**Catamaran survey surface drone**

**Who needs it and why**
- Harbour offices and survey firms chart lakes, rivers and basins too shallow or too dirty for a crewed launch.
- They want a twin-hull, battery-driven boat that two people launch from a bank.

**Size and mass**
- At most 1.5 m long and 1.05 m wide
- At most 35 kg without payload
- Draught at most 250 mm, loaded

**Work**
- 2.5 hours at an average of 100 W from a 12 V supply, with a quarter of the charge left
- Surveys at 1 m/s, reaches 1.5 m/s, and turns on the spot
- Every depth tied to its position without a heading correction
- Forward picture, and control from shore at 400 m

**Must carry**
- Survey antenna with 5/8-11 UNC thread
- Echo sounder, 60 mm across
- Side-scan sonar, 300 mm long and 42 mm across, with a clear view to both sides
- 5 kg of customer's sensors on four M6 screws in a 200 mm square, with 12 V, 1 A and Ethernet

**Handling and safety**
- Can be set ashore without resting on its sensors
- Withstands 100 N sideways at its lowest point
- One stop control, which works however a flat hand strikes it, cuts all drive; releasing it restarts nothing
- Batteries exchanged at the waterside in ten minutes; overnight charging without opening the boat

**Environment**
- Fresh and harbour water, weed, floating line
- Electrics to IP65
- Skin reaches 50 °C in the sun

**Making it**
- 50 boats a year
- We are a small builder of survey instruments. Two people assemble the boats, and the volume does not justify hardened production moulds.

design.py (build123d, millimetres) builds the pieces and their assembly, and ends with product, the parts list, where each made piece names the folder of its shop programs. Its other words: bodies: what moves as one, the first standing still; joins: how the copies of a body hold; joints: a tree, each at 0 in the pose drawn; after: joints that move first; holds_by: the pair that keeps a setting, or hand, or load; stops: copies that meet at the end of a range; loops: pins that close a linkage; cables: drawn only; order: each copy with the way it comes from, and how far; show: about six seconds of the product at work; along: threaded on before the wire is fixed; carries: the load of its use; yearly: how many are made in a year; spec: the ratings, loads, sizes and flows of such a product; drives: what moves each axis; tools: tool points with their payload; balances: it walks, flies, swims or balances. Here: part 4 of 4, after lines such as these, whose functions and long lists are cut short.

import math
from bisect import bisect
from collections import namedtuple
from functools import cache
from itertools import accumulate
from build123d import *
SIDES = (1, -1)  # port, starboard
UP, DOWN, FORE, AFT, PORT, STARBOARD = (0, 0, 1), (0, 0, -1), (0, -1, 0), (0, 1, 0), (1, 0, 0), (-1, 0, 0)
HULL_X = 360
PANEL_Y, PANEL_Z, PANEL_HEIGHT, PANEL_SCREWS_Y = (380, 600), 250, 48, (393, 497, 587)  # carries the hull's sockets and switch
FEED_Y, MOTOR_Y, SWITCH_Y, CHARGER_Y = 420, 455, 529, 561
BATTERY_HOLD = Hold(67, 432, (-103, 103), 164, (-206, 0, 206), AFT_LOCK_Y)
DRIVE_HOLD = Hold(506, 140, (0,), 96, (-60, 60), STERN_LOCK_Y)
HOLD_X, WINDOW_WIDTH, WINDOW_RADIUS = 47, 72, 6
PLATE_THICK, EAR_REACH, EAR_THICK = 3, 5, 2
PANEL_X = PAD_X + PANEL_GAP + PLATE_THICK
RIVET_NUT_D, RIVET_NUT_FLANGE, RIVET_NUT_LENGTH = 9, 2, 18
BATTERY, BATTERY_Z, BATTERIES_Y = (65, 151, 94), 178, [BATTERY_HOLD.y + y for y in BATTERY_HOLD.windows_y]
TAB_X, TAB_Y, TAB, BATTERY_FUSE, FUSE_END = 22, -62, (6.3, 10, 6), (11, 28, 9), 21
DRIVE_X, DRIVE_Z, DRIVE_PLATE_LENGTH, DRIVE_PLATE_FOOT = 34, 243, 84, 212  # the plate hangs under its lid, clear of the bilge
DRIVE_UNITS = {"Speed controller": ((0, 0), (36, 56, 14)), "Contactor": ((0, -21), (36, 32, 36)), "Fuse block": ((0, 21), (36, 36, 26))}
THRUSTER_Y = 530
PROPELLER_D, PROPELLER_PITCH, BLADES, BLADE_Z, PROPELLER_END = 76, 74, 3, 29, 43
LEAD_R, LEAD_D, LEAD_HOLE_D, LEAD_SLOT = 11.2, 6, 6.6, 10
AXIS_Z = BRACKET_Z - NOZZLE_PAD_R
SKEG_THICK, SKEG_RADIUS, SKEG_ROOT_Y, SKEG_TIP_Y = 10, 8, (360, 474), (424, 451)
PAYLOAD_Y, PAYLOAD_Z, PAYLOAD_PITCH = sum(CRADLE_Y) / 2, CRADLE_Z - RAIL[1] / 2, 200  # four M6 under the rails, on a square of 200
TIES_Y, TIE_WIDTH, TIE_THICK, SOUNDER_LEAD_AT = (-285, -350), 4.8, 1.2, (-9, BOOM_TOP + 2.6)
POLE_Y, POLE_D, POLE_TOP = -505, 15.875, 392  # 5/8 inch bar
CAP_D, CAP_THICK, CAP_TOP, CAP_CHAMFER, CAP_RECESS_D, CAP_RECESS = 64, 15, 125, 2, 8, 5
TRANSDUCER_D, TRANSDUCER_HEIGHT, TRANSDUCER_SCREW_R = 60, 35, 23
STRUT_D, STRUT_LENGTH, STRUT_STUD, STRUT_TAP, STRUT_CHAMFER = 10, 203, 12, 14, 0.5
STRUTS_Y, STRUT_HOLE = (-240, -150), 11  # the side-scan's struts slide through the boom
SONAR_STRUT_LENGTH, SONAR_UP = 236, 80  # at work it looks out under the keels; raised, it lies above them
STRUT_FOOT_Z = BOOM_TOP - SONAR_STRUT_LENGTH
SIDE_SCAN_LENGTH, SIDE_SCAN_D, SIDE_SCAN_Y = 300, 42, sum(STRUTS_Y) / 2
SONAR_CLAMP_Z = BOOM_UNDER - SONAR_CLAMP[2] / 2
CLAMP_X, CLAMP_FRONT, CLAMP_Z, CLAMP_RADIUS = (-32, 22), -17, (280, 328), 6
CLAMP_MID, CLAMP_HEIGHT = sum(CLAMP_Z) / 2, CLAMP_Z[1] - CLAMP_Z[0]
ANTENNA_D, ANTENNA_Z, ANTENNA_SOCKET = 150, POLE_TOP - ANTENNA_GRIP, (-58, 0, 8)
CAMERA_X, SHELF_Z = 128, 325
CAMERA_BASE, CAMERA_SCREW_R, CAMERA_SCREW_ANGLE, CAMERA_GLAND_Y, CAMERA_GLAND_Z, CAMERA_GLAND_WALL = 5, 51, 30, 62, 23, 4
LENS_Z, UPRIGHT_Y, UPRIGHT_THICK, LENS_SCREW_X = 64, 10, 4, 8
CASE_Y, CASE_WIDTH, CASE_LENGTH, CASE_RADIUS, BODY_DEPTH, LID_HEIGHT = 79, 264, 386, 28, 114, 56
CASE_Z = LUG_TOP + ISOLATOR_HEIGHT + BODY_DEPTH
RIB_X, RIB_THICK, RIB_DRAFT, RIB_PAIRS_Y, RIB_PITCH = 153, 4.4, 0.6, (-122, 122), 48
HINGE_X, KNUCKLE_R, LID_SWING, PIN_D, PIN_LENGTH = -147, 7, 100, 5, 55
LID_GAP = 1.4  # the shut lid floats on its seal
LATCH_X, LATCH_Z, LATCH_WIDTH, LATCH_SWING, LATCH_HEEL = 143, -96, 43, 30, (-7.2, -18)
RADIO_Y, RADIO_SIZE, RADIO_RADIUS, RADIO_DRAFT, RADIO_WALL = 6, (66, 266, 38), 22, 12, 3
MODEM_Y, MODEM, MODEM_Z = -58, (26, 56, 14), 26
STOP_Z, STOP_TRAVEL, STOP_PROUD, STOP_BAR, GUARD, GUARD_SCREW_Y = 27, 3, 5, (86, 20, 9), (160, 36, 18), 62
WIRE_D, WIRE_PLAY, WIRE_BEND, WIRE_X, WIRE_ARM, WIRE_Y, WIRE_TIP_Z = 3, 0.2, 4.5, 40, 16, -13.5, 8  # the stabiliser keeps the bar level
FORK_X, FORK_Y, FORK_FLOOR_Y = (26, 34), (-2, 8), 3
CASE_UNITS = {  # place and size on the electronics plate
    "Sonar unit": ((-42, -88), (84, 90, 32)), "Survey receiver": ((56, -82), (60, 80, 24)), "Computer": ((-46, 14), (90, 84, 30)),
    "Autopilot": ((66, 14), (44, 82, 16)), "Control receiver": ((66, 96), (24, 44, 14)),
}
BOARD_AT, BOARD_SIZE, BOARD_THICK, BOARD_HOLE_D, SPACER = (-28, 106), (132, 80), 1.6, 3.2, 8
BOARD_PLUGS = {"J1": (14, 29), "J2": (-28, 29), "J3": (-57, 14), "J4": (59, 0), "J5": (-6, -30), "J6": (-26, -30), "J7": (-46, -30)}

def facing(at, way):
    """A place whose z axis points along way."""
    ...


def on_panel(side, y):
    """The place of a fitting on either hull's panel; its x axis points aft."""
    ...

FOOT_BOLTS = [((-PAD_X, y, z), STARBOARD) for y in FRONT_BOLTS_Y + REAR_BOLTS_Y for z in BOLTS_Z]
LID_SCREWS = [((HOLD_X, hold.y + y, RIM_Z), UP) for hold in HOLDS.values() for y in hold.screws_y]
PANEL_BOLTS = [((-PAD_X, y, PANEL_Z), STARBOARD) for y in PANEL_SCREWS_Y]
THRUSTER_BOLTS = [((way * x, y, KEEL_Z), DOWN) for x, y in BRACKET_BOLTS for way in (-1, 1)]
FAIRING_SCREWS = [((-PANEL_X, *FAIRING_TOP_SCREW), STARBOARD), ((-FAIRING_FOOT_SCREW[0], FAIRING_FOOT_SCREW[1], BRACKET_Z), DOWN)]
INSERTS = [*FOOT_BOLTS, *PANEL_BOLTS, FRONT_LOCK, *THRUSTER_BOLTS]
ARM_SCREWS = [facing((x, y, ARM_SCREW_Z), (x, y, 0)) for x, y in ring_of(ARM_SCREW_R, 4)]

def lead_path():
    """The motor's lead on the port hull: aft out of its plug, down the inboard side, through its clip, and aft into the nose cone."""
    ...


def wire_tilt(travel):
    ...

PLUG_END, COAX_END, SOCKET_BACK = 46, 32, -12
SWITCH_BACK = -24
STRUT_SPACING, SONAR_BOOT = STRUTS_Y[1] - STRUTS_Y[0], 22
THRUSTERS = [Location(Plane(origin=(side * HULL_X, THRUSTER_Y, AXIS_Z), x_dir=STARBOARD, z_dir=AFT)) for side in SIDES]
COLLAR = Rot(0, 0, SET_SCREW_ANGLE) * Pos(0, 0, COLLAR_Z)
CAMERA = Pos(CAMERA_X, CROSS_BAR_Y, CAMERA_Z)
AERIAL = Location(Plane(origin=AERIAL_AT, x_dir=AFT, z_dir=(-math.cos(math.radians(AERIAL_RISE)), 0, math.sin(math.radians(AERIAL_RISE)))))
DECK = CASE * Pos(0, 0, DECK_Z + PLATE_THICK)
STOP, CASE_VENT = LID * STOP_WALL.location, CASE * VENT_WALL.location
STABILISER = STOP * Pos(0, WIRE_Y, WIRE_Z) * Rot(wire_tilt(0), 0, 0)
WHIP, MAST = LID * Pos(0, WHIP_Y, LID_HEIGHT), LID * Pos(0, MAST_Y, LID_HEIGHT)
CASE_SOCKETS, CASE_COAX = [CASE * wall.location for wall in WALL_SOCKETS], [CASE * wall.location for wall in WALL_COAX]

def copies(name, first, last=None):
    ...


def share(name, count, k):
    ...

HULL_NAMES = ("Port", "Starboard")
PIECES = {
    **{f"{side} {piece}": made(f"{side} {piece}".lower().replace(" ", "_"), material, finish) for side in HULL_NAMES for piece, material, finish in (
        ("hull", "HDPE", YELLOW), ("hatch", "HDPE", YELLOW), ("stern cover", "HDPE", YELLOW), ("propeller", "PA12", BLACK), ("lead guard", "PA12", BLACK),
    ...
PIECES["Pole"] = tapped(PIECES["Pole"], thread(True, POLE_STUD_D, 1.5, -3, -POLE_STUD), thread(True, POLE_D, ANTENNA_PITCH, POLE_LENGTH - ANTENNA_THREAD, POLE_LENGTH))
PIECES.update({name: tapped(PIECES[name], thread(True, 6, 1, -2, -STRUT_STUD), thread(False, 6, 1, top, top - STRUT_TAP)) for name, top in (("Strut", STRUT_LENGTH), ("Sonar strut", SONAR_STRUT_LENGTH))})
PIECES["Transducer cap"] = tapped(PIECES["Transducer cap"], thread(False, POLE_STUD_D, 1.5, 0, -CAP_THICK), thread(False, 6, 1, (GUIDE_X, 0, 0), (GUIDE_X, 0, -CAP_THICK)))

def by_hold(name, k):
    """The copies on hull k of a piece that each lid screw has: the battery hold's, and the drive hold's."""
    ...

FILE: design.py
def hull_joins(k):
    """Spin, hot-plate and hot-gas welds of one hull and its covers, all made from outside, and the fits of its holds and thruster."""
    side, n = HULL_NAMES[k], k + 1
    hull, hatch, cover, sleeves = f"{side} hull-1", f"{side} hatch-1", f"{side} stern cover-1", share("Short lock sleeve", 2, k)
    coamings, lids, gaskets = ([f"{piece}-{n}" for piece in kind] for kind in (("Coaming", "Stern coaming"), ("Hold lid", "Stern lid"), ("Hatch gasket", "Stern gasket", "Panel gasket")))
    straps, batteries = share("Battery strap", 2, k), share("Battery", 2, k)
    return [
        *([piece, hull, "weld"] for piece in (*share("Blind insert", len(INSERTS), k), f"Hull boss-{n}", *coamings, f"Long rub strip-{n}", f"Short rub strip-{n}")),
        *([piece, hatch, "weld"] for piece in (f"Lock sleeve-{n}", sleeves[0], f"Hatch rub strip-{n}")),
        *([piece, cover, "weld"] for piece in (sleeves[1], f"Cover rub strip-{n}")),
        *([limiter, sleeve, "press"] for limiter, sleeve in zip((f"Limiter-{n}", *share("Short limiter", 2, k)), (f"Lock sleeve-{n}", *sleeves))),
        *([insert, frame, "press"] for inserts, frame in zip(by_hold("Coaming insert", k), coamings) for insert in inserts),  # knurled, and melted in
        *([gasket, plate, "glue"] for gasket, plate in zip(gaskets, (*lids, f"Hull panel-{n}"))),
        *([spacer, gasket, "glue"] for spacers, gasket in zip((*by_hold("Lid spacer", k), share("Panel spacer", len(PANEL_BOLTS), k)), gaskets) for spacer in spacers),
        *([nut, lid, "crimp"] for nut, lid in zip(share("Lid nut", 2, k), lids)),
        [f"Drive plate-{n}", lids[1], "weld"], [f"Skeg-{n}", f"Thruster bracket-{n}", "weld"],  # TIG, a fillet on each side
        *([strap, piece, "tie"] for pieces in (batteries, share("Battery hanger", 2, k)) for strap, piece in zip(straps, pieces)),
        *([fuse, battery, "press"] for fuse, battery in zip(share("Battery fuse", 2, k), batteries)),
        *([insert, f"Nozzle-{n}", "press"] for insert in share("Nozzle insert", 4, k)),  # knurled, and melted in
        *([bearing, f"Stator base-{n}", "press"] for bearing in share("Sleeve bearing", 2, k)),  # their flanges lie trapped between collar and cap
        [f"Motor stator-{n}", f"Stator base-{n}", "glue"], [f"Motor rotor-{n}", f"Rotor cap-{n}", "glue"], [f"Rotor shaft-{n}", f"Rotor cap-{n}", "glue"],  # retaining compound
    ]


FRAME_WELDS = [  # TIG
    *((rail, end) for rail in copies("Cradle rail", 1, 2) for end in copies("Cradle end", 1, 2)),
    *((tab, f"Cradle rail-{k + 1}") for k in (0, 1) for tab in share("Case lug", 2, k)),
    *((arm, piece) for k, side in enumerate(HULL_NAMES) for arm in copies(f"{side} front arm", 1, 2) for piece in (f"Cradle rail-{k + 1}", f"Front foot-{k + 1}")),
    *((f"{side} rear arm-1", piece) for k, side in enumerate(HULL_NAMES) for piece in (f"Cradle rail-{k + 1}", f"Rear foot-{k + 1}")),
    ("Cross bar-1", "Front foot-1"), ("Cross bar-1", "Front foot-2"), ("Boom-1", "Cradle end-1"), ("Boom head-1", "Boom-1"),
    ("Arch-1", "Cross bar-1"), ("Arch-1", "Boom-1"), ("Camera shelf-1", "Arch-1"), ("Aerial lug-1", "Cradle end-1"),
]


def put(pieces, way=None, travel=30):
    step = {"put": [pieces] if isinstance(pieces, str) else list(pieces)}
    return step if way is None else {**step, "from": list(way), "travel": travel}


def along(pieces, *moves):
    return {**put(pieces), "path": [list(move) for move in moves]}


def group(name, *steps):
    return {"group": name, "steps": list(steps)}


def out_of(place, way=1):
    return tuple(Plane(place).z_dir * way)


def hull_steps(k):
    side, s, n = HULL_NAMES[k], SIDES[k], k + 1
    name, outboard, inboard = side.lower(), (s, 0, 0), (-s, 0, 0)
    turn = lambda way: (s * way[0], way[1], way[2])
    by_way = lambda names, places: [put([c for c, (_, w) in zip(names, places) if w == way], turn(way)) for way in dict.fromkeys(w for _, w in places)]
    hangers, batteries, straps, fuses, sleeves, nuts = (share(piece, 2, k) for piece in ("Battery hanger", "Battery", "Battery strap", "Battery fuse", "Short lock sleeve", "Lid nut"))
    inserts, spacers, unit_screws = by_hold("Coaming insert", k), by_hold("Lid spacer", k), share("Drive unit screw", 6, k)
    limiters, bearings, thruster = share("Short limiter", 2, k), share("Sleeve bearing", 2, k), THRUSTERS[k]
    return [
        group(f"{name} rotor", put(f"Rotor cap-{n}"), put(f"Rotor shaft-{n}", AFT, 50), put(f"Motor rotor-{n}", FORE, 45), put(f"{side} propeller-1", AFT, 35), put(share("Propeller screw", 2, k), AFT)),
        group(f"{name} motor", put(f"Stator base-{n}"), put(f"Motor stator-{n}", AFT), put(bearings[0], FORE), put(bearings[1], AFT), put(f"@{name} rotor", AFT, 50), put(f"Shaft collar-{n}", FORE),
              put(f"Collar screw-{n}", out_of(thruster * COLLAR * facing((0, 0, 0), PORT)), 25), put(f"Nose cone-{n}", FORE), put(share("Nose screw", 2, k), FORE)),
        group(f"{name} shoe", put(f"Thruster bracket-{n}"), put(f"Skeg-{n}", DOWN)),
        group(f"{name} thruster", put(f"Nozzle-{n}"), put(share("Nozzle insert", 4, k), UP), put(f"@{name} motor", FORE, 60),
              *(put(c, out_of(thruster * place)) for c, place in zip(share("Arm screw", 4, k), ARM_SCREWS)), put(f"@{name} shoe", UP, 120), put(share("Nozzle screw", 4, k), UP)),
        *(group(f"{name} battery {j + 1}", put(hangers[j]), put(batteries[j], UP, 120), {"put": [straps[j]], "in_place": "tied"}, put(fuses[j], UP)) for j in (0, 1)),
        group(f"{name} hold lid", put(f"Hold lid-{n}"), put([nuts[0], f"Hull vent-{n}"], UP), put(f"Vent nut-{n}", DOWN), put(f"Hatch gasket-{n}", DOWN), put(spacers[0], DOWN)),
        group(f"{name} stern lid", put(f"Stern lid-{n}"), put(f"Drive plate-{n}", DOWN), put(nuts[1], UP), put(f"Stern gasket-{n}", DOWN, 90), put(spacers[1], DOWN),
              put(f"Speed controller-{n}", inboard), put(unit_screws[:2], inboard), put([f"Contactor-{n}", f"Fuse block-{n}"], outboard), put(unit_screws[2:], outboard, 50)),
        group(f"{name} panel", put(f"Hull panel-{n}"), put([f"{piece}-{n}" for piece in ("Socket", "Motor socket", "Main switch", "Charging socket")], inboard, 40),
              put([*share("Socket nut", 2, k), f"Motor socket nut-{n}", f"Switch nut-{n}"], outboard), put(f"Panel gasket-{n}", outboard), put(share("Panel spacer", len(PANEL_BOLTS), k), outboard)),
        group(f"{name} hatch", put(f"{side} hatch-1"), put([f"Lock sleeve-{n}", sleeves[0]], UP, 70), put([f"Limiter-{n}", limiters[0]], UP, 70), put(f"Hatch rub strip-{n}", outboard)),
        group(f"{name} stern cover", put(f"{side} stern cover-1"), put(sleeves[1], UP), put(limiters[1], UP), put(f"Cover rub strip-{n}", outboard)),
        group(f"{name} hull", put(f"{side} hull-1"), *by_way(share("Blind insert", len(INSERTS), k), INSERTS), put(f"Hull boss-{n}", AFT),
              put(f"Long rub strip-{n}", UP, 60), put(f"Short rub strip-{n}", outboard), {"put": [f"{side} bow foam-1"], "in_place": "poured"},
              put([f"Coaming-{n}", f"Stern coaming-{n}"], UP, 70), put([*inserts[0], *inserts[1]], UP),
              # the panel's pigtails go in ahead of it, and are drawn up through the drive hold's window and plugged to the drive plate
              put(f"@{name} panel", inboard, 40), put(share("Panel screw", len(PANEL_BOLTS), k), inboard), put(f"Socket cap-{n}", inboard), put(f"Drain plug-{n}", AFT),
              *(put(f"@{name} {part}", UP, 150) for part in ("battery 1", "battery 2", "hold lid", "stern lid")), put(share("Lid screw", len(LID_SCREWS), k), UP, 50),
              put(f"@{name} hatch", UP, 90), put(f"@{name} stern cover", UP, 90), put([f"Lock screw-{n}", *share("Short lock screw", 2, k)], UP, 70),
              put(f"@{name} thruster", DOWN), put(f"Lead clip-{n}", DOWN), put(share("Bracket screw", len(THRUSTER_BOLTS), k), DOWN), put(f"Motor plug-{n}", inboard),
              put(f"{side} lead guard-1", turn((-0.6, 0, -0.8)), 40), *by_way(share("Lead guard screw", len(FAIRING_SCREWS), k), FAIRING_SCREWS)),
    ]


FRONT_CIRCUITS = ("Sounder", "Camera", "Side-scan")
ORDER = [
    group("frame", put("Cradle rail-1"), put("Cradle end-1", FORE), put("Cradle end-2", AFT), put("Cradle rail-2", STARBOARD), put(copies("Case lug", 1, 4), UP),
          put([*copies("Port front arm", 1, 2), "Port rear arm-1"], PORT), put([*copies("Starboard front arm", 1, 2), "Starboard rear arm-1"], STARBOARD),
          put(["Front foot-1", "Rear foot-1"], PORT), put(["Front foot-2", "Rear foot-2"], STARBOARD), put("Cross bar-1", DOWN, 60), put("Arch-1", FORE, 100),
          put("Boom-1", UP, 50), put("Boom head-1", FORE), put("Camera shelf-1", UP), put("Aerial lug-1", FORE), put([*copies("Payload nut", 1, 4), *copies("Boom nut", 1, 2)], DOWN)),
    *hull_steps(0), *hull_steps(1),
    group("pole", put("Transducer cap-1"), put("Transducer-1", DOWN), put(copies("Transducer screw", 1, 4), UP), put(["Pole-1", "Strut-1"], UP)),
    group("side-scan", put("Side-scan sonar-1"), put(copies("Sonar strut", 1, 2), UP), put("Strut collar-1", UP, 160), put("Strut collar screw-1", PORT)),
    group("camera base", put("Camera base-1"), put("Camera module-1", FORE), put(copies("Lens screw", 1, 2), AFT), put("Camera gasket-1", UP, 80)),
    group("camera", put("Camera housing-1"), put("Camera dome-1", DOWN, 100), put("Camera gland-1", AFT), put("Gland nut-1", FORE, 15), put("@camera base", DOWN, 90)),
    group("electronics", put("Electronics plate-1"), put([f"{unit}-1" for unit in CASE_UNITS], UP), put(copies("Unit screw", 1, 10), UP, 50), put(copies("Spacer", 1, 4), UP),
          put("Power board-1", UP), put(copies("Board screw", 1, 4), UP)),
    group("radio", put("Radio box-1"), put("Modem-1", DOWN, 50), put(copies("Modem screw", 1, 2), DOWN, 50)),
    group("stop bar", put("Stop bar-1"), put("Stop stabiliser-1", tuple(-Plane(STOP).y_dir))),
    group("lid", put("Case lid-1"), put("Lid seal-1", DOWN), put(["Stop switch-1", "Stop plunger-1"], out_of(STOP), 40), put("Large lock nut-8", out_of(STOP, -1)), put("@stop bar", out_of(STOP)),
          put("Stop guard-1", out_of(STOP), 40), put(copies("Guard washer", 1, 2), out_of(STOP, -1)), put(copies("Guard screw", 1, 2), out_of(STOP, -1)),
          put("Radio gasket-1", UP), put("@radio", UP), put("Aerial plate-1", DOWN, 60), put(copies("Radio box screw", 1, 4), DOWN), put(["Whip antenna-1", "Mast antenna-1"], UP), put(["Small lock nut-3", "Large lock nut-7"], DOWN)),
    put("@frame"), put("@port hull", PORT, 60), put("@starboard hull", STARBOARD, 60),
    *(put(share(piece, len(FOOT_BOLTS), k), (-SIDES[k], 0, 0)) for k in (0, 1) for piece in ("Foot washer", "Foot screw")),
    put("Pole clamp-1", FORE), put(copies("Clamp screw", 1, 2), AFT), put("@pole", DOWN, 120), put("Strut washer-1", UP), put("Guide screw-1", UP), put("Clamp knob-1", FORE, 40),
    put("Sonar clamp-1", DOWN), put(copies("Sonar clamp screw", 1, 2), DOWN, 40),
    put("@side-scan", DOWN, 60), put(copies("Strut washer", 2, 3), UP), put(copies("Strut screw", 1, 2), UP, 50), put("Clamp knob-2", STARBOARD), put("Jam nut-1", UP), put("Survey antenna-1", UP),
    put("@camera", UP), put(copies("Camera screw", 1, 3), DOWN), put("Stub aerial-1", out_of(AERIAL)), put("Small lock nut-4", out_of(AERIAL, -1), 15),
    put(copies("Isolator", 1, 4), UP), put("Case body-1", UP), put(copies("Sealing washer", 1, 4), UP, 120), put(copies("Case screw", 1, 4), UP, 130),
    put([*(f"{circuit} socket-1" for circuit in FRONT_CIRCUITS), *copies("Coax socket", 1, 2)], out_of(CASE_SOCKETS[0])), put([*copies("Socket", 3, 4), "Payload socket-1", "Case vent-1"], out_of(CASE_SOCKETS[3])),
    put([*copies("Large lock nut", 1, 3), *copies("Small lock nut", 1, 2)], out_of(CASE_SOCKETS[0], -1)), put([*copies("Large lock nut", 4, 6), "Gland nut-2"], out_of(CASE_SOCKETS[3], -1)),
    put("@electronics", UP, 120), put(copies("Plate screw", 1, 4), UP, 120),
    put("@lid", UP), put("Hinge pin-1", FORE, 70), put("Hinge pin-2", AFT, 70), along(copies("Latch", 1, 2), (0, 0, 7), (30, 0, 0)), put("Hinge pin-3", FORE, 70), put("Hinge pin-4", AFT, 70),
    put([f"{circuit} plug-1" for circuit in (*FRONT_CIRCUITS, "Antenna", "Aerial")], out_of(CASE_SOCKETS[0])), put([*copies("Plug", 3, 4), "Socket cap-3"], out_of(CASE_SOCKETS[3])), put("Plug-1", STARBOARD), put("Plug-2", PORT),
    *({"put": [tie], "in_place": "tied"} for tie in copies("Cable tie", 1, 2)),
]


def cable(d, finish, *runs):
    """Each run is a body and the corners of a path on it, which the cable rounds; between runs it hangs free."""
    through = []
    for body, *corners in runs:
        points = [Vector(corner) for corner in corners]
        legs = [b - a for a, b in zip(points, points[1:])]
        room = [leg.length / (1 if k in (0, len(legs) - 1) else 2) for k, leg in enumerate(legs)]
        cut = [0, *map(min, room, room[1:]), 0]
        for k, leg in enumerate(legs):
            way = leg.normalized()
            spots = [points[k] + way * cut[k], points[k + 1] - way * cut[k + 1]]
            spots = spots if (spots[1] - spots[0]).length > d else spots[-1:] if k else spots[:1]
            through += [[body, [round(c, 1) for c in spot], [round(c, 3) for c in way]] for spot in spots]
    return {"d": d, "finish": finish, "through": through}


def lead(d, finish, *corners):
    return cable(d, finish, ("boat", *corners))


def ends(place, z, reach):
    """A cable's end on the axis of a fitting, and its first corner."""
    return [tuple((place * Pos(0, 0, z + step)).position) for step in (0, reach)]


def on_unit(name, x, y, reach):
    """The same on top of a unit in the case."""
    at, size = CASE_UNITS[name]
    return ends(DECK * Pos(*at) * Pos(x, y, 0), size[2], reach)


def on_board(name, reach, x=0):
    return ends(DECK * Pos(*BOARD_AT, SPACER + BOARD_THICK) * Pos(*BOARD_PLUGS[name]) * Pos(x, 0, 0), 8, reach)


def in_camera(*points):
    return [tuple(CAMERA.position + Vector(point)) for point in points]


SHEATH, RED, GREY = "black rubber", "red rubber", "grey rubber"


def motor_lead(side, steps=32):
    path, turn = lead_path(), lambda v, digits: [round(c, digits) for c in (side * v.X, v.Y, v.Z)]
    return {"d": LEAD_D, "finish": SHEATH, "through": [["boat", turn(path @ (k / steps) + Vector(HULL_X, 0, 0), 1), turn(path % (k / steps), 3)] for k in range(steps + 1)]}


def hull_cables(k):
    """The loop from hull to case, and the wiring of hull and thruster; all that meets the drive plate has a bight, so that the plate lifts out"""
    side = SIDES[k]
    run = lambda d, finish, *corners: lead(d, finish, *((side * (HULL_X + x), y, z) for x, y, z in corners))
    top, face_x = BATTERY_Z + BATTERY[2], DRIVE_X + PLATE_THICK
    esc_y, relay_y, fuse_y = (DRIVE_HOLD.y + at[1] for at, _ in DRIVE_UNITS.values())
    (high, _, esc_deep), (_, relay_long, _), (_, fuse_long, _) = (size for _, size in DRIVE_UNITS.values())
    under, esc_x, relay_end, fuse_end = DRIVE_Z - high / 2, DRIVE_X - esc_deep, relay_y - relay_long / 2, fuse_y + fuse_long / 2
    pins_x, switch_x = -PANEL_X - SOCKET_BACK, -PANEL_X - SWITCH_BACK
    pigtail = lambda x, y, z: [(x, y, PANEL_Z + z), (-52 + z, y, PANEL_Z + z), (-36 + z, y, 170 + z)]
    to_fuses = lambda x, z: [(-6, fuse_end + 30, 185 + z), (face_x + x, fuse_end + 36, 200 + z), (face_x + x, fuse_end + 36, DRIVE_Z + z), (face_x + x, fuse_end, DRIVE_Z + z)]

    def from_battery(y, way, lane):
        """From the outboard (1) or inboard tab, over the battery, down the window's aft corner, and along the hull to the fuse block."""
        plus, x, edge = way == side, HOLD_X + way * TAB_X, y + BATTERY_HOLD.window_length / 2 - 3.3
        corner_x, lane_x, end_x, turn_z = 20 + 3 * way, -4 - 6 * lane, face_x + 19 - 4.5 * lane, 228 - 5 * lane
        across = [(x, y - 29, top + 4), (corner_x, y - 29, top + 4)] if way > 0 else [(x, y - 36, top + 4), (corner_x, y - 16, top + 4)]
        return run(4, RED if plus else SHEATH, (x, y + TAB_Y + (FUSE_END if plus else TAB[1] / 2), top + 4), *across, (corner_x, edge - 24, top + 8), (corner_x, edge, top + 8), (corner_x, edge, top - 16),
                   (corner_x, edge, turn_z), (lane_x, edge, turn_z), (lane_x, 380, turn_z - 20), (lane_x + 20, 450, 150), (end_x, fuse_y + 10, 186), (end_x, fuse_y + 10, under))

    return [
        *(from_battery(y, way, 2 * j + (way < 0)) for j, y in enumerate(BATTERIES_Y[::-1]) for way in (1, -1)),
        run(4, RED, (face_x + 20, fuse_y - 12, under), (face_x + 20, fuse_y - 12, under - 16), (face_x + 20, relay_y + 2, under - 16), (face_x + 20, relay_y + 2, under)),
        run(4, RED, (face_x + 18, relay_y - 10, under), (face_x + 18, relay_y - 10, under - 26), (esc_x + 6, esc_y - 18, under - 26), (esc_x + 6, esc_y - 18, under)),
        run(4, SHEATH, (face_x + 14, fuse_y - 6, under), (face_x + 14, fuse_y - 6, under - 26), (esc_x + 6, esc_y + 12, under - 26), (esc_x + 6, esc_y + 12, under)),
        run(LEAD_D, SHEATH, *pigtail(pins_x, MOTOR_Y, 0), (-14, esc_y, 170), (-14, esc_y, DRIVE_Z - 6), (esc_x, esc_y, DRIVE_Z - 6)),
        *(run(3, RED, *pigtail(switch_x, SWITCH_Y, z), *to_fuses(7, z - 4)) for z in (-3, 3)),
        run(5, SHEATH, *pigtail(pins_x, CHARGER_Y, 0), *to_fuses(19, -8)),
        run(3, RED, *pigtail(pins_x, FEED_Y + 3, 2), *to_fuses(13, 1)),
        run(3, SHEATH, *pigtail(pins_x, FEED_Y, -3), *to_fuses(13, -5)),
        run(3, GREY, *pigtail(pins_x, FEED_Y - 3, 0), (face_x + 12, relay_end - 34, 190), (face_x + 12, relay_end - 34, DRIVE_Z - 6), (face_x + 12, relay_end, DRIVE_Z - 6)),
        run(3, GREY, *pigtail(pins_x, FEED_Y, 4), (-10, esc_y - 18, 180), (-10, esc_y - 18, DRIVE_Z - 6), (esc_x, esc_y - 18, DRIVE_Z - 6)),
        motor_lead(side),
        lead(7, SHEATH, *ends(CASE_SOCKETS[3 + k], PLUG_END, 50), (side * 155, 396, 386), (side * 158, FEED_Y + 6, 326), *ends(on_panel(side, FEED_Y), PLUG_END, 46)[::-1]),
    ]


def to_lid(d, finish, start, z, *end):
    """A lead that runs along the hinge, so that the lid can open."""
    return cable(d, finish, ("boat", *start, (-108, 236, z), (-108, 190, z)), ("lid", (-104, 110, z + 42), (-104, 70, z + 50), *end))


ROOF_Z = CASE_Z + LID_GAP + LID_HEIGHT
MODEM_END = CASE_Y + RADIO_Y + MODEM_Y + MODEM[1] / 2
TRANSDUCER_Z = CAP_TOP - CAP_THICK - 10

# Rails. Battery, in each hull: two LiFePO4 batteries of 12.8 V 10 Ah in parallel (20 A each at most, 14 A used), a 20 A fuse on each, 30 A fuse, contactor, 35 A speed controller,
#   30 A motor socket (3 mm contacts), motor (25 A at most); 4 mm2 wire, motor lead 3 x 1.5 mm2. 512 Wh in all: 3.8 h at 100 W down to the last quarter.
#   The capped socket charges at 14.6 V 4 A through the 5 A fuse. The cells give off no gas in charging, so the vent in the hold's lid only levels the pressure.
#   Hull feed: 5 A fuse, main switch, then that hull's contactor coil (0.15 A) and, by hull socket and loop, J1 (port) or J2 (starboard) of the power board; 0.75 mm2.
#   So a main switch always stops its own propeller, while either hull can feed the case.
#   12 V bus, 5 A fuse, 3.1 A: computer and camera (J6), sonar unit and survey receiver (J5), payload socket (J7, 1 A behind a 1.5 A resettable fuse; a JST VH plug, which fits no other header).
#   5 V from the board's converter, 3 A, 0.7 A used: autopilot (J4), and through it control receiver and modem.
# Motors: sensorless; the autopilot's two pulse outputs go by J4, J1 or J2 and the hull's loop to each speed controller, and its current readings come back the same way.
# Stop: both contactor coils return through the latching relay (K1), one contact of the stop switch (J3) and the autopilot's run output (Q1); each cuts both motors.
#   The switch's other contact feeds K1, which holds itself. Pulling the bar out restarts nothing: the autopilot sees K1 drop, and only a new arming pulse from the shore sets it.
# Sensors: transducer and side-scan to the sonar unit; survey antenna to the survey receiver; camera, sonar unit and payload to the computer by Ethernet;
#   each hull's volts, taken ahead of the diodes, and the bus's amperes to the autopilot (J4).
# Flat batteries: the autopilot counts each hull's ampere-hours from the current readings and turns for home with a quarter left, or at 12 V, and stops that hull's motor at 11 V;
#   the board cuts off the whole 12 V bus when both are under 10.4 V, ahead of the batteries' own protection (10 V).
# Radio: stub aerial to the control receiver, whip to the modem, mast to the computer's Wi-Fi.
# Inside hulls, case and camera each lead ends in a keyed plug or an insulated tab, and several wires run as one
CABLES = [
    *hull_cables(0), *hull_cables(1),
    cable(4.5, SHEATH, ("boat", *ends(CASE_COAX[0], COAX_END, 30), (-47, -260, 439)),
          ("pole", (-70, -370, 430), (-112, -410, 430), (-112, -416, 392), (-72, -422, 392), (-72, -428, 432), (-112, -442, 428), (-156, -488, 434),  # one turn of spare length
            *ends(Pos(0, POLE_Y, ANTENNA_Z) * facing(ANTENNA_SOCKET, STARBOARD), 0, 104)[::-1])),
    lead(3, SHEATH, *ends(CASE_COAX[1], COAX_END, 20), (2, -178, 390), (-26, -172, 366), *ends(AERIAL, SOCKET_BACK, -42)[::-1]),
    cable(5, SHEATH, ("boat", *ends(CASE_SOCKETS[0], PLUG_END, 30), (-40, -225, 366), *((SOUNDER_LEAD_AT[0], y, SOUNDER_LEAD_AT[1]) for y in (TIES_Y[0] + 24, TIES_Y[1] - 34)), (-44, -425, 362), (-40, -428, 280)),
          ("pole", (-20, -390, 170), (0, -400, TRANSDUCER_Z), (0, POLE_Y + TRANSDUCER_D / 2, TRANSDUCER_Z))),
    lead(5, "white rubber", *ends(CASE_SOCKETS[1], PLUG_END, 26), (-28, -203, 378), (-4, -224, 368), (40, -206, 366), (CAMERA_X - 50, -195, 362), *in_camera(*((0, y, CAMERA_GLAND_Z) for y in (125, 75, 54)))),
    lead(2.5, GREY, *in_camera((0, 54, CAMERA_GLAND_Z), (0, 38, CAMERA_GLAND_Z), (28, 12, 26), (28, 4, LENS_Z - 6), (12, 4, LENS_Z - 4))),
    cable(5, SHEATH, ("boat", *ends(CASE_SOCKETS[2], PLUG_END, 30), (26, -188, 330)), ("side-scan", (26, SIDE_SCAN_Y, 200), (0, SIDE_SCAN_Y, 170), (0, SIDE_SCAN_Y, STRUT_FOOT_Z + SONAR_BOOT))),
    # in the case
    lead(4, SHEATH, *ends(CASE_SOCKETS[0], SOCKET_BACK, -46)),
    lead(4, "white rubber", *ends(CASE_SOCKETS[1], SOCKET_BACK, -18), (13, -60, 412), (13, 0, 408), (22, 36, 406), (22, 80, 404), (-1, 80, 404)),
    lead(4, SHEATH, *ends(CASE_SOCKETS[2], SOCKET_BACK, -18), (-8, -72, 394), (-8, -54, 394)),
    lead(3, SHEATH, *ends(CASE_COAX[0], SOCKET_BACK, -30), *on_unit("Survey receiver", -10, -25, 38)[::-1]),
    lead(3, SHEATH, *ends(CASE_COAX[1], SOCKET_BACK, -60), (24, 100, 442), *on_unit("Control receiver", 0, -12, 40)[::-1]),
    lead(4.5, SHEATH, *ends(CASE_SOCKETS[3], SOCKET_BACK, -30), *on_board("J1", 35)[::-1]),
    lead(4.5, SHEATH, *ends(CASE_SOCKETS[4], SOCKET_BACK, -24), *on_board("J2", 35)[::-1]),
    lead(3, RED, *ends(CASE_SOCKETS[5], SOCKET_BACK, -20), (-40, 200, 450), *on_board("J7", 44)[::-1]),
    lead(3, GREY, *ends(CASE_SOCKETS[5] * Pos(4, 0, 0), SOCKET_BACK, -20), (4, 200, 456), *on_unit("Computer", 20, 26, 36)[::-1]),
    lead(4, GREY, *on_board("J4", 26), *on_unit("Autopilot", -10, 30, 26)[::-1]),
    lead(3, RED, *on_board("J6", 34), *on_unit("Computer", -12, 26, 20)[::-1]),

    lead(3, RED, *on_board("J5", 42, -1.6), *on_unit("Sonar unit", 12, 30, 26)[::-1]),
    lead(3, RED, *on_board("J5", 28, 1.6), (10, 130, 430), *on_unit("Survey receiver", -20, 28, 20)[::-1]),
    lead(4, GREY, *on_unit("Sonar unit", -24, 26, 24), *on_unit("Computer", -20, -24, 26)[::-1]),
    lead(3, GREY, *on_unit("Survey receiver", 16, 26, 16), *on_unit("Autopilot", 6, -30, 24)[::-1]),
    lead(3, GREY, *on_unit("Computer", 30, -10, 20), *on_unit("Autopilot", -10, -10, 34)[::-1]),
    lead(3, GREY, *on_unit("Control receiver", 6, 10, 22), *on_unit("Autopilot", 10, 30, 20)[::-1]),
    to_lid(3, RED, [*on_board("J3", 56), (-80, 240, 460)], 460, (0, CASE_Y - 36, 522), *ends(STOP, -24, -40)[::-1]),
    to_lid(3, GREY, [*on_unit("Autopilot", 8, 8, 52), (-40, 246, 466)], 472, (-2, CASE_Y + 2, ROOF_Z - 28), (-2, CASE_Y + 2, ROOF_Z + 19), (-2, MODEM_END, ROOF_Z + 19)),
    to_lid(3, SHEATH, [*on_unit("Computer", -30, 26, 36), (-62, 236, 452)], 452, (-50, 60, 508), (0, 150, 508), *ends(MAST, SOCKET_BACK, -24)[::-1]),
    cable(3, SHEATH, ("lid", *ends(WHIP, SOCKET_BACK, -24), (0, 0, ROOF_Z - 20), (2, CASE_Y - 2, ROOF_Z - 20), (2, CASE_Y - 2, ROOF_Z + 17), (4, MODEM_END, ROOF_Z + 17))),
]

POLE_DOWN, POLE_UP = CLAMP_Z[1] - CAP_TOP - STRUT_LENGTH, CLAMP_Z[0] - CAP_TOP
PAYLOAD_KG = 5  # further sensors, screwed under the cradle and plugged to the capped socket
LATCHES_OPEN = {"front latch": LATCH_SWING, "rear latch": LATCH_SWING}

product = {
    "name": "Catamaran survey drone",
    "yearly": 50,
    "balances": True,  # it floats; ashore it lies on its skegs and bows with pole and side-scan raised
    "pieces": PIECES,
    "bodies": {
        "boat": ["Cradle rail-1"],
        **{f"{side.lower()} rotor": [f"{side} propeller-1", *share("Propeller screw", 2, k), *(f"{piece}-{k + 1}" for piece in ("Motor rotor", "Rotor cap", "Rotor shaft", "Shaft collar", "Collar screw"))] for k, side in enumerate(HULL_NAMES)},
        "pole": ["Pole-1", "Strut-1", "Strut washer-1", "Guide screw-1", "Transducer cap-1", "Transducer-1", *copies("Transducer screw", 1, 4), "Jam nut-1", "Survey antenna-1"],
        "side-scan": ["Side-scan sonar-1", *copies("Sonar strut", 1, 2), *copies("Strut washer", 2, 3), *copies("Strut screw", 1, 2), "Strut collar-1", "Strut collar screw-1"],
        "lid": ["Case lid-1", "Lid seal-1", "Stop switch-1", "Stop guard-1", *copies("Guard screw", 1, 2), *copies("Guard washer", 1, 2), "Radio gasket-1", "Aerial plate-1", "Radio box-1", *copies("Radio box screw", 1, 4), "Modem-1", *copies("Modem screw", 1, 2),
                "Whip antenna-1", "Mast antenna-1", "Small lock nut-3", *copies("Large lock nut", 7, 8)],
        "stop bar": ["Stop plunger-1", "Stop bar-1"],
        "stabiliser": ["Stop stabiliser-1"],
        "front latch": ["Latch-1"],
        "rear latch": ["Latch-2"],
    },
    "joins": [
        *hull_joins(0), *hull_joins(1), *([a, b, "weld"] for a, b in FRAME_WELDS), *([pin, "Case body-1", "press"] for pin in copies("Hinge pin", 1, 4)),
        *([nut, f"Cradle rail-{k + 1}", "crimp"] for k in (0, 1) for nut in share("Payload nut", 2, k)), *([nut, "Boom-1", "crimp"] for nut in copies("Boom nut", 1, 2)),
        ["Camera dome-1", "Camera housing-1", "glue"], ["Stop bar-1", "Stop plunger-1", "glue"], ["Lid seal-1", "Case lid-1", "press"], *([tie, "Boom-1", "tie"] for tie in copies("Cable tie", 1, 2)),
    ],
    "joints": [
        *({"name": f"{name.lower()} propeller", "type": "hinge", "on": "boat", "moves": f"{name.lower()} rotor", "at": [side * HULL_X, THRUSTER_Y + BLADE_Z, AXIS_Z], "axis": list(AFT)} for name, side in zip(HULL_NAMES, SIDES)),
        # the knobs are drawn tight; each is slackened by half a turn before pole or side-scan slides
        {"name": "pole", "type": "slide", "on": "boat", "moves": "pole", "at": [0, POLE_Y, CLAMP_MID], "axis": list(UP), "range": [POLE_DOWN, POLE_UP], "holds_by": ["Clamp knob-1", "Pole-1"]},
        {"name": "side-scan", "type": "slide", "on": "boat", "moves": "side-scan", "at": [0, STRUTS_Y[0], SONAR_CLAMP_Z], "axis": list(UP), "range": [0, SONAR_UP], "holds_by": ["Clamp knob-2", "Sonar strut-1"]},
        *({"name": name, "type": "hinge", "on": "boat", "moves": name, "at": [LATCH_X, CASE_Y + y, CASE_Z + LATCH_Z], "axis": list(AFT), "range": [0, LATCH_SWING], "holds_by": [latch, "Case lid-1"]}
          for name, y, latch in zip(LATCHES_OPEN, RIB_PAIRS_Y, copies("Latch", 1, 2))),
        {"name": "lid", "type": "hinge", "on": "boat", "moves": "lid", "at": [HINGE_X, CASE_Y, CASE_Z], "axis": list(FORE), "range": [0, LID_SWING], "after": LATCHES_OPEN, "holds_by": "hand"},
        {"name": "stop bar", "type": "slide", "on": "lid", "moves": "stop bar", "at": list(STOP.position), "axis": list(out_of(STOP, -1)), "range": [0, STOP_TRAVEL], "holds_by": ["Stop switch-1", "Stop plunger-1"]},
        {"name": "stabiliser", "type": "hinge", "on": "lid", "moves": "stabiliser", "at": list(STABILISER.position), "axis": list(AFT), "range": [wire_tilt(STOP_TRAVEL) - wire_tilt(0), 0]},
    ],
    "loops": [{"between": ["stop bar", "stabiliser"], "type": "slot", "at": list((STABILISER * Pos(sum(FORK_X) / 2, WIRE_ARM, 0)).position), "axis": list(AFT), "along": list(Plane(STOP).y_dir)}],
    "stops": [
        {"joint": "pole", "at": POLE_DOWN, "between": ["Strut washer-1", "Pole clamp-1"]}, {"joint": "pole", "at": POLE_UP, "between": ["Transducer cap-1", "Pole clamp-1"]},
        {"joint": "side-scan", "at": 0, "between": ["Strut washer-2", "Boom-1"]}, {"joint": "side-scan", "at": SONAR_UP, "between": ["Strut collar-1", "Sonar clamp-1"]},
        {"joint": "lid", "at": 0, "between": ["Lid seal-1", "Case body-1"]}, {"joint": "lid", "at": LID_SWING, "between": ["Case lid-1", "Case body-1"]},
        *({"joint": name, "at": LATCH_SWING, "between": [latch, "Case body-1"]} for name, latch in zip(LATCHES_OPEN, copies("Latch", 1, 2))),
        *({"joint": "stop bar", "at": at, "between": ["Stop plunger-1", "Stop switch-1"]} for at in (0, STOP_TRAVEL)),
    ],
    "drives": [{"joint": f"{name.lower()} propeller", "by": [f"Motor stator-{k + 1}", f"Motor rotor-{k + 1}"], "rated": 0.5, "peak": 0.7, "speed": 21600, "brake": False} for k, name in enumerate(HULL_NAMES)],
    "tools": [{"on": "Cradle rail-1", "at": [0, PAYLOAD_Y, PAYLOAD_Z - RIVET_NUT_FLANGE], "payload_kg": PAYLOAD_KG}],
    "carries": [{"on": on, "newtons": 10 * PAYLOAD_KG} for on in (copies("Cradle rail", 1, 2), ["Boom-1"])],
    "cables": CABLES,
    "order": ORDER,
    "show": [
        {"move": {"pole": 140, "side-scan": SONAR_UP}, "seconds": 0.8},
        {"move": {"pole": 0, "side-scan": 0, "port propeller": 360, "starboard propeller": -360}, "seconds": 1},
        {"move": {"port propeller": 1440, "starboard propeller": -1440}, "seconds": 1.5, "steady": True},
        {"move": {"port propeller": 2160, "starboard propeller": -720}, "seconds": 1, "steady": True},
        {"move": {"stop bar": STOP_TRAVEL}, "seconds": 0.3},
        {"move": LATCHES_OPEN, "seconds": 0.4},
        {"move": {"lid": LID_SWING}, "seconds": 1.2},
    ],
    "spec": {"grams": 30000, "size": [1320, 930, None], "volts": 12, "watts": 100, "ip": 65, "run_hours": 2.5,
             "loads": [{"on": "Skeg-1", "newtons": 100, "way": list(STARBOARD), "at": [HULL_X, sum(SKEG_TIP_Y) / 2, 0]}]},
}
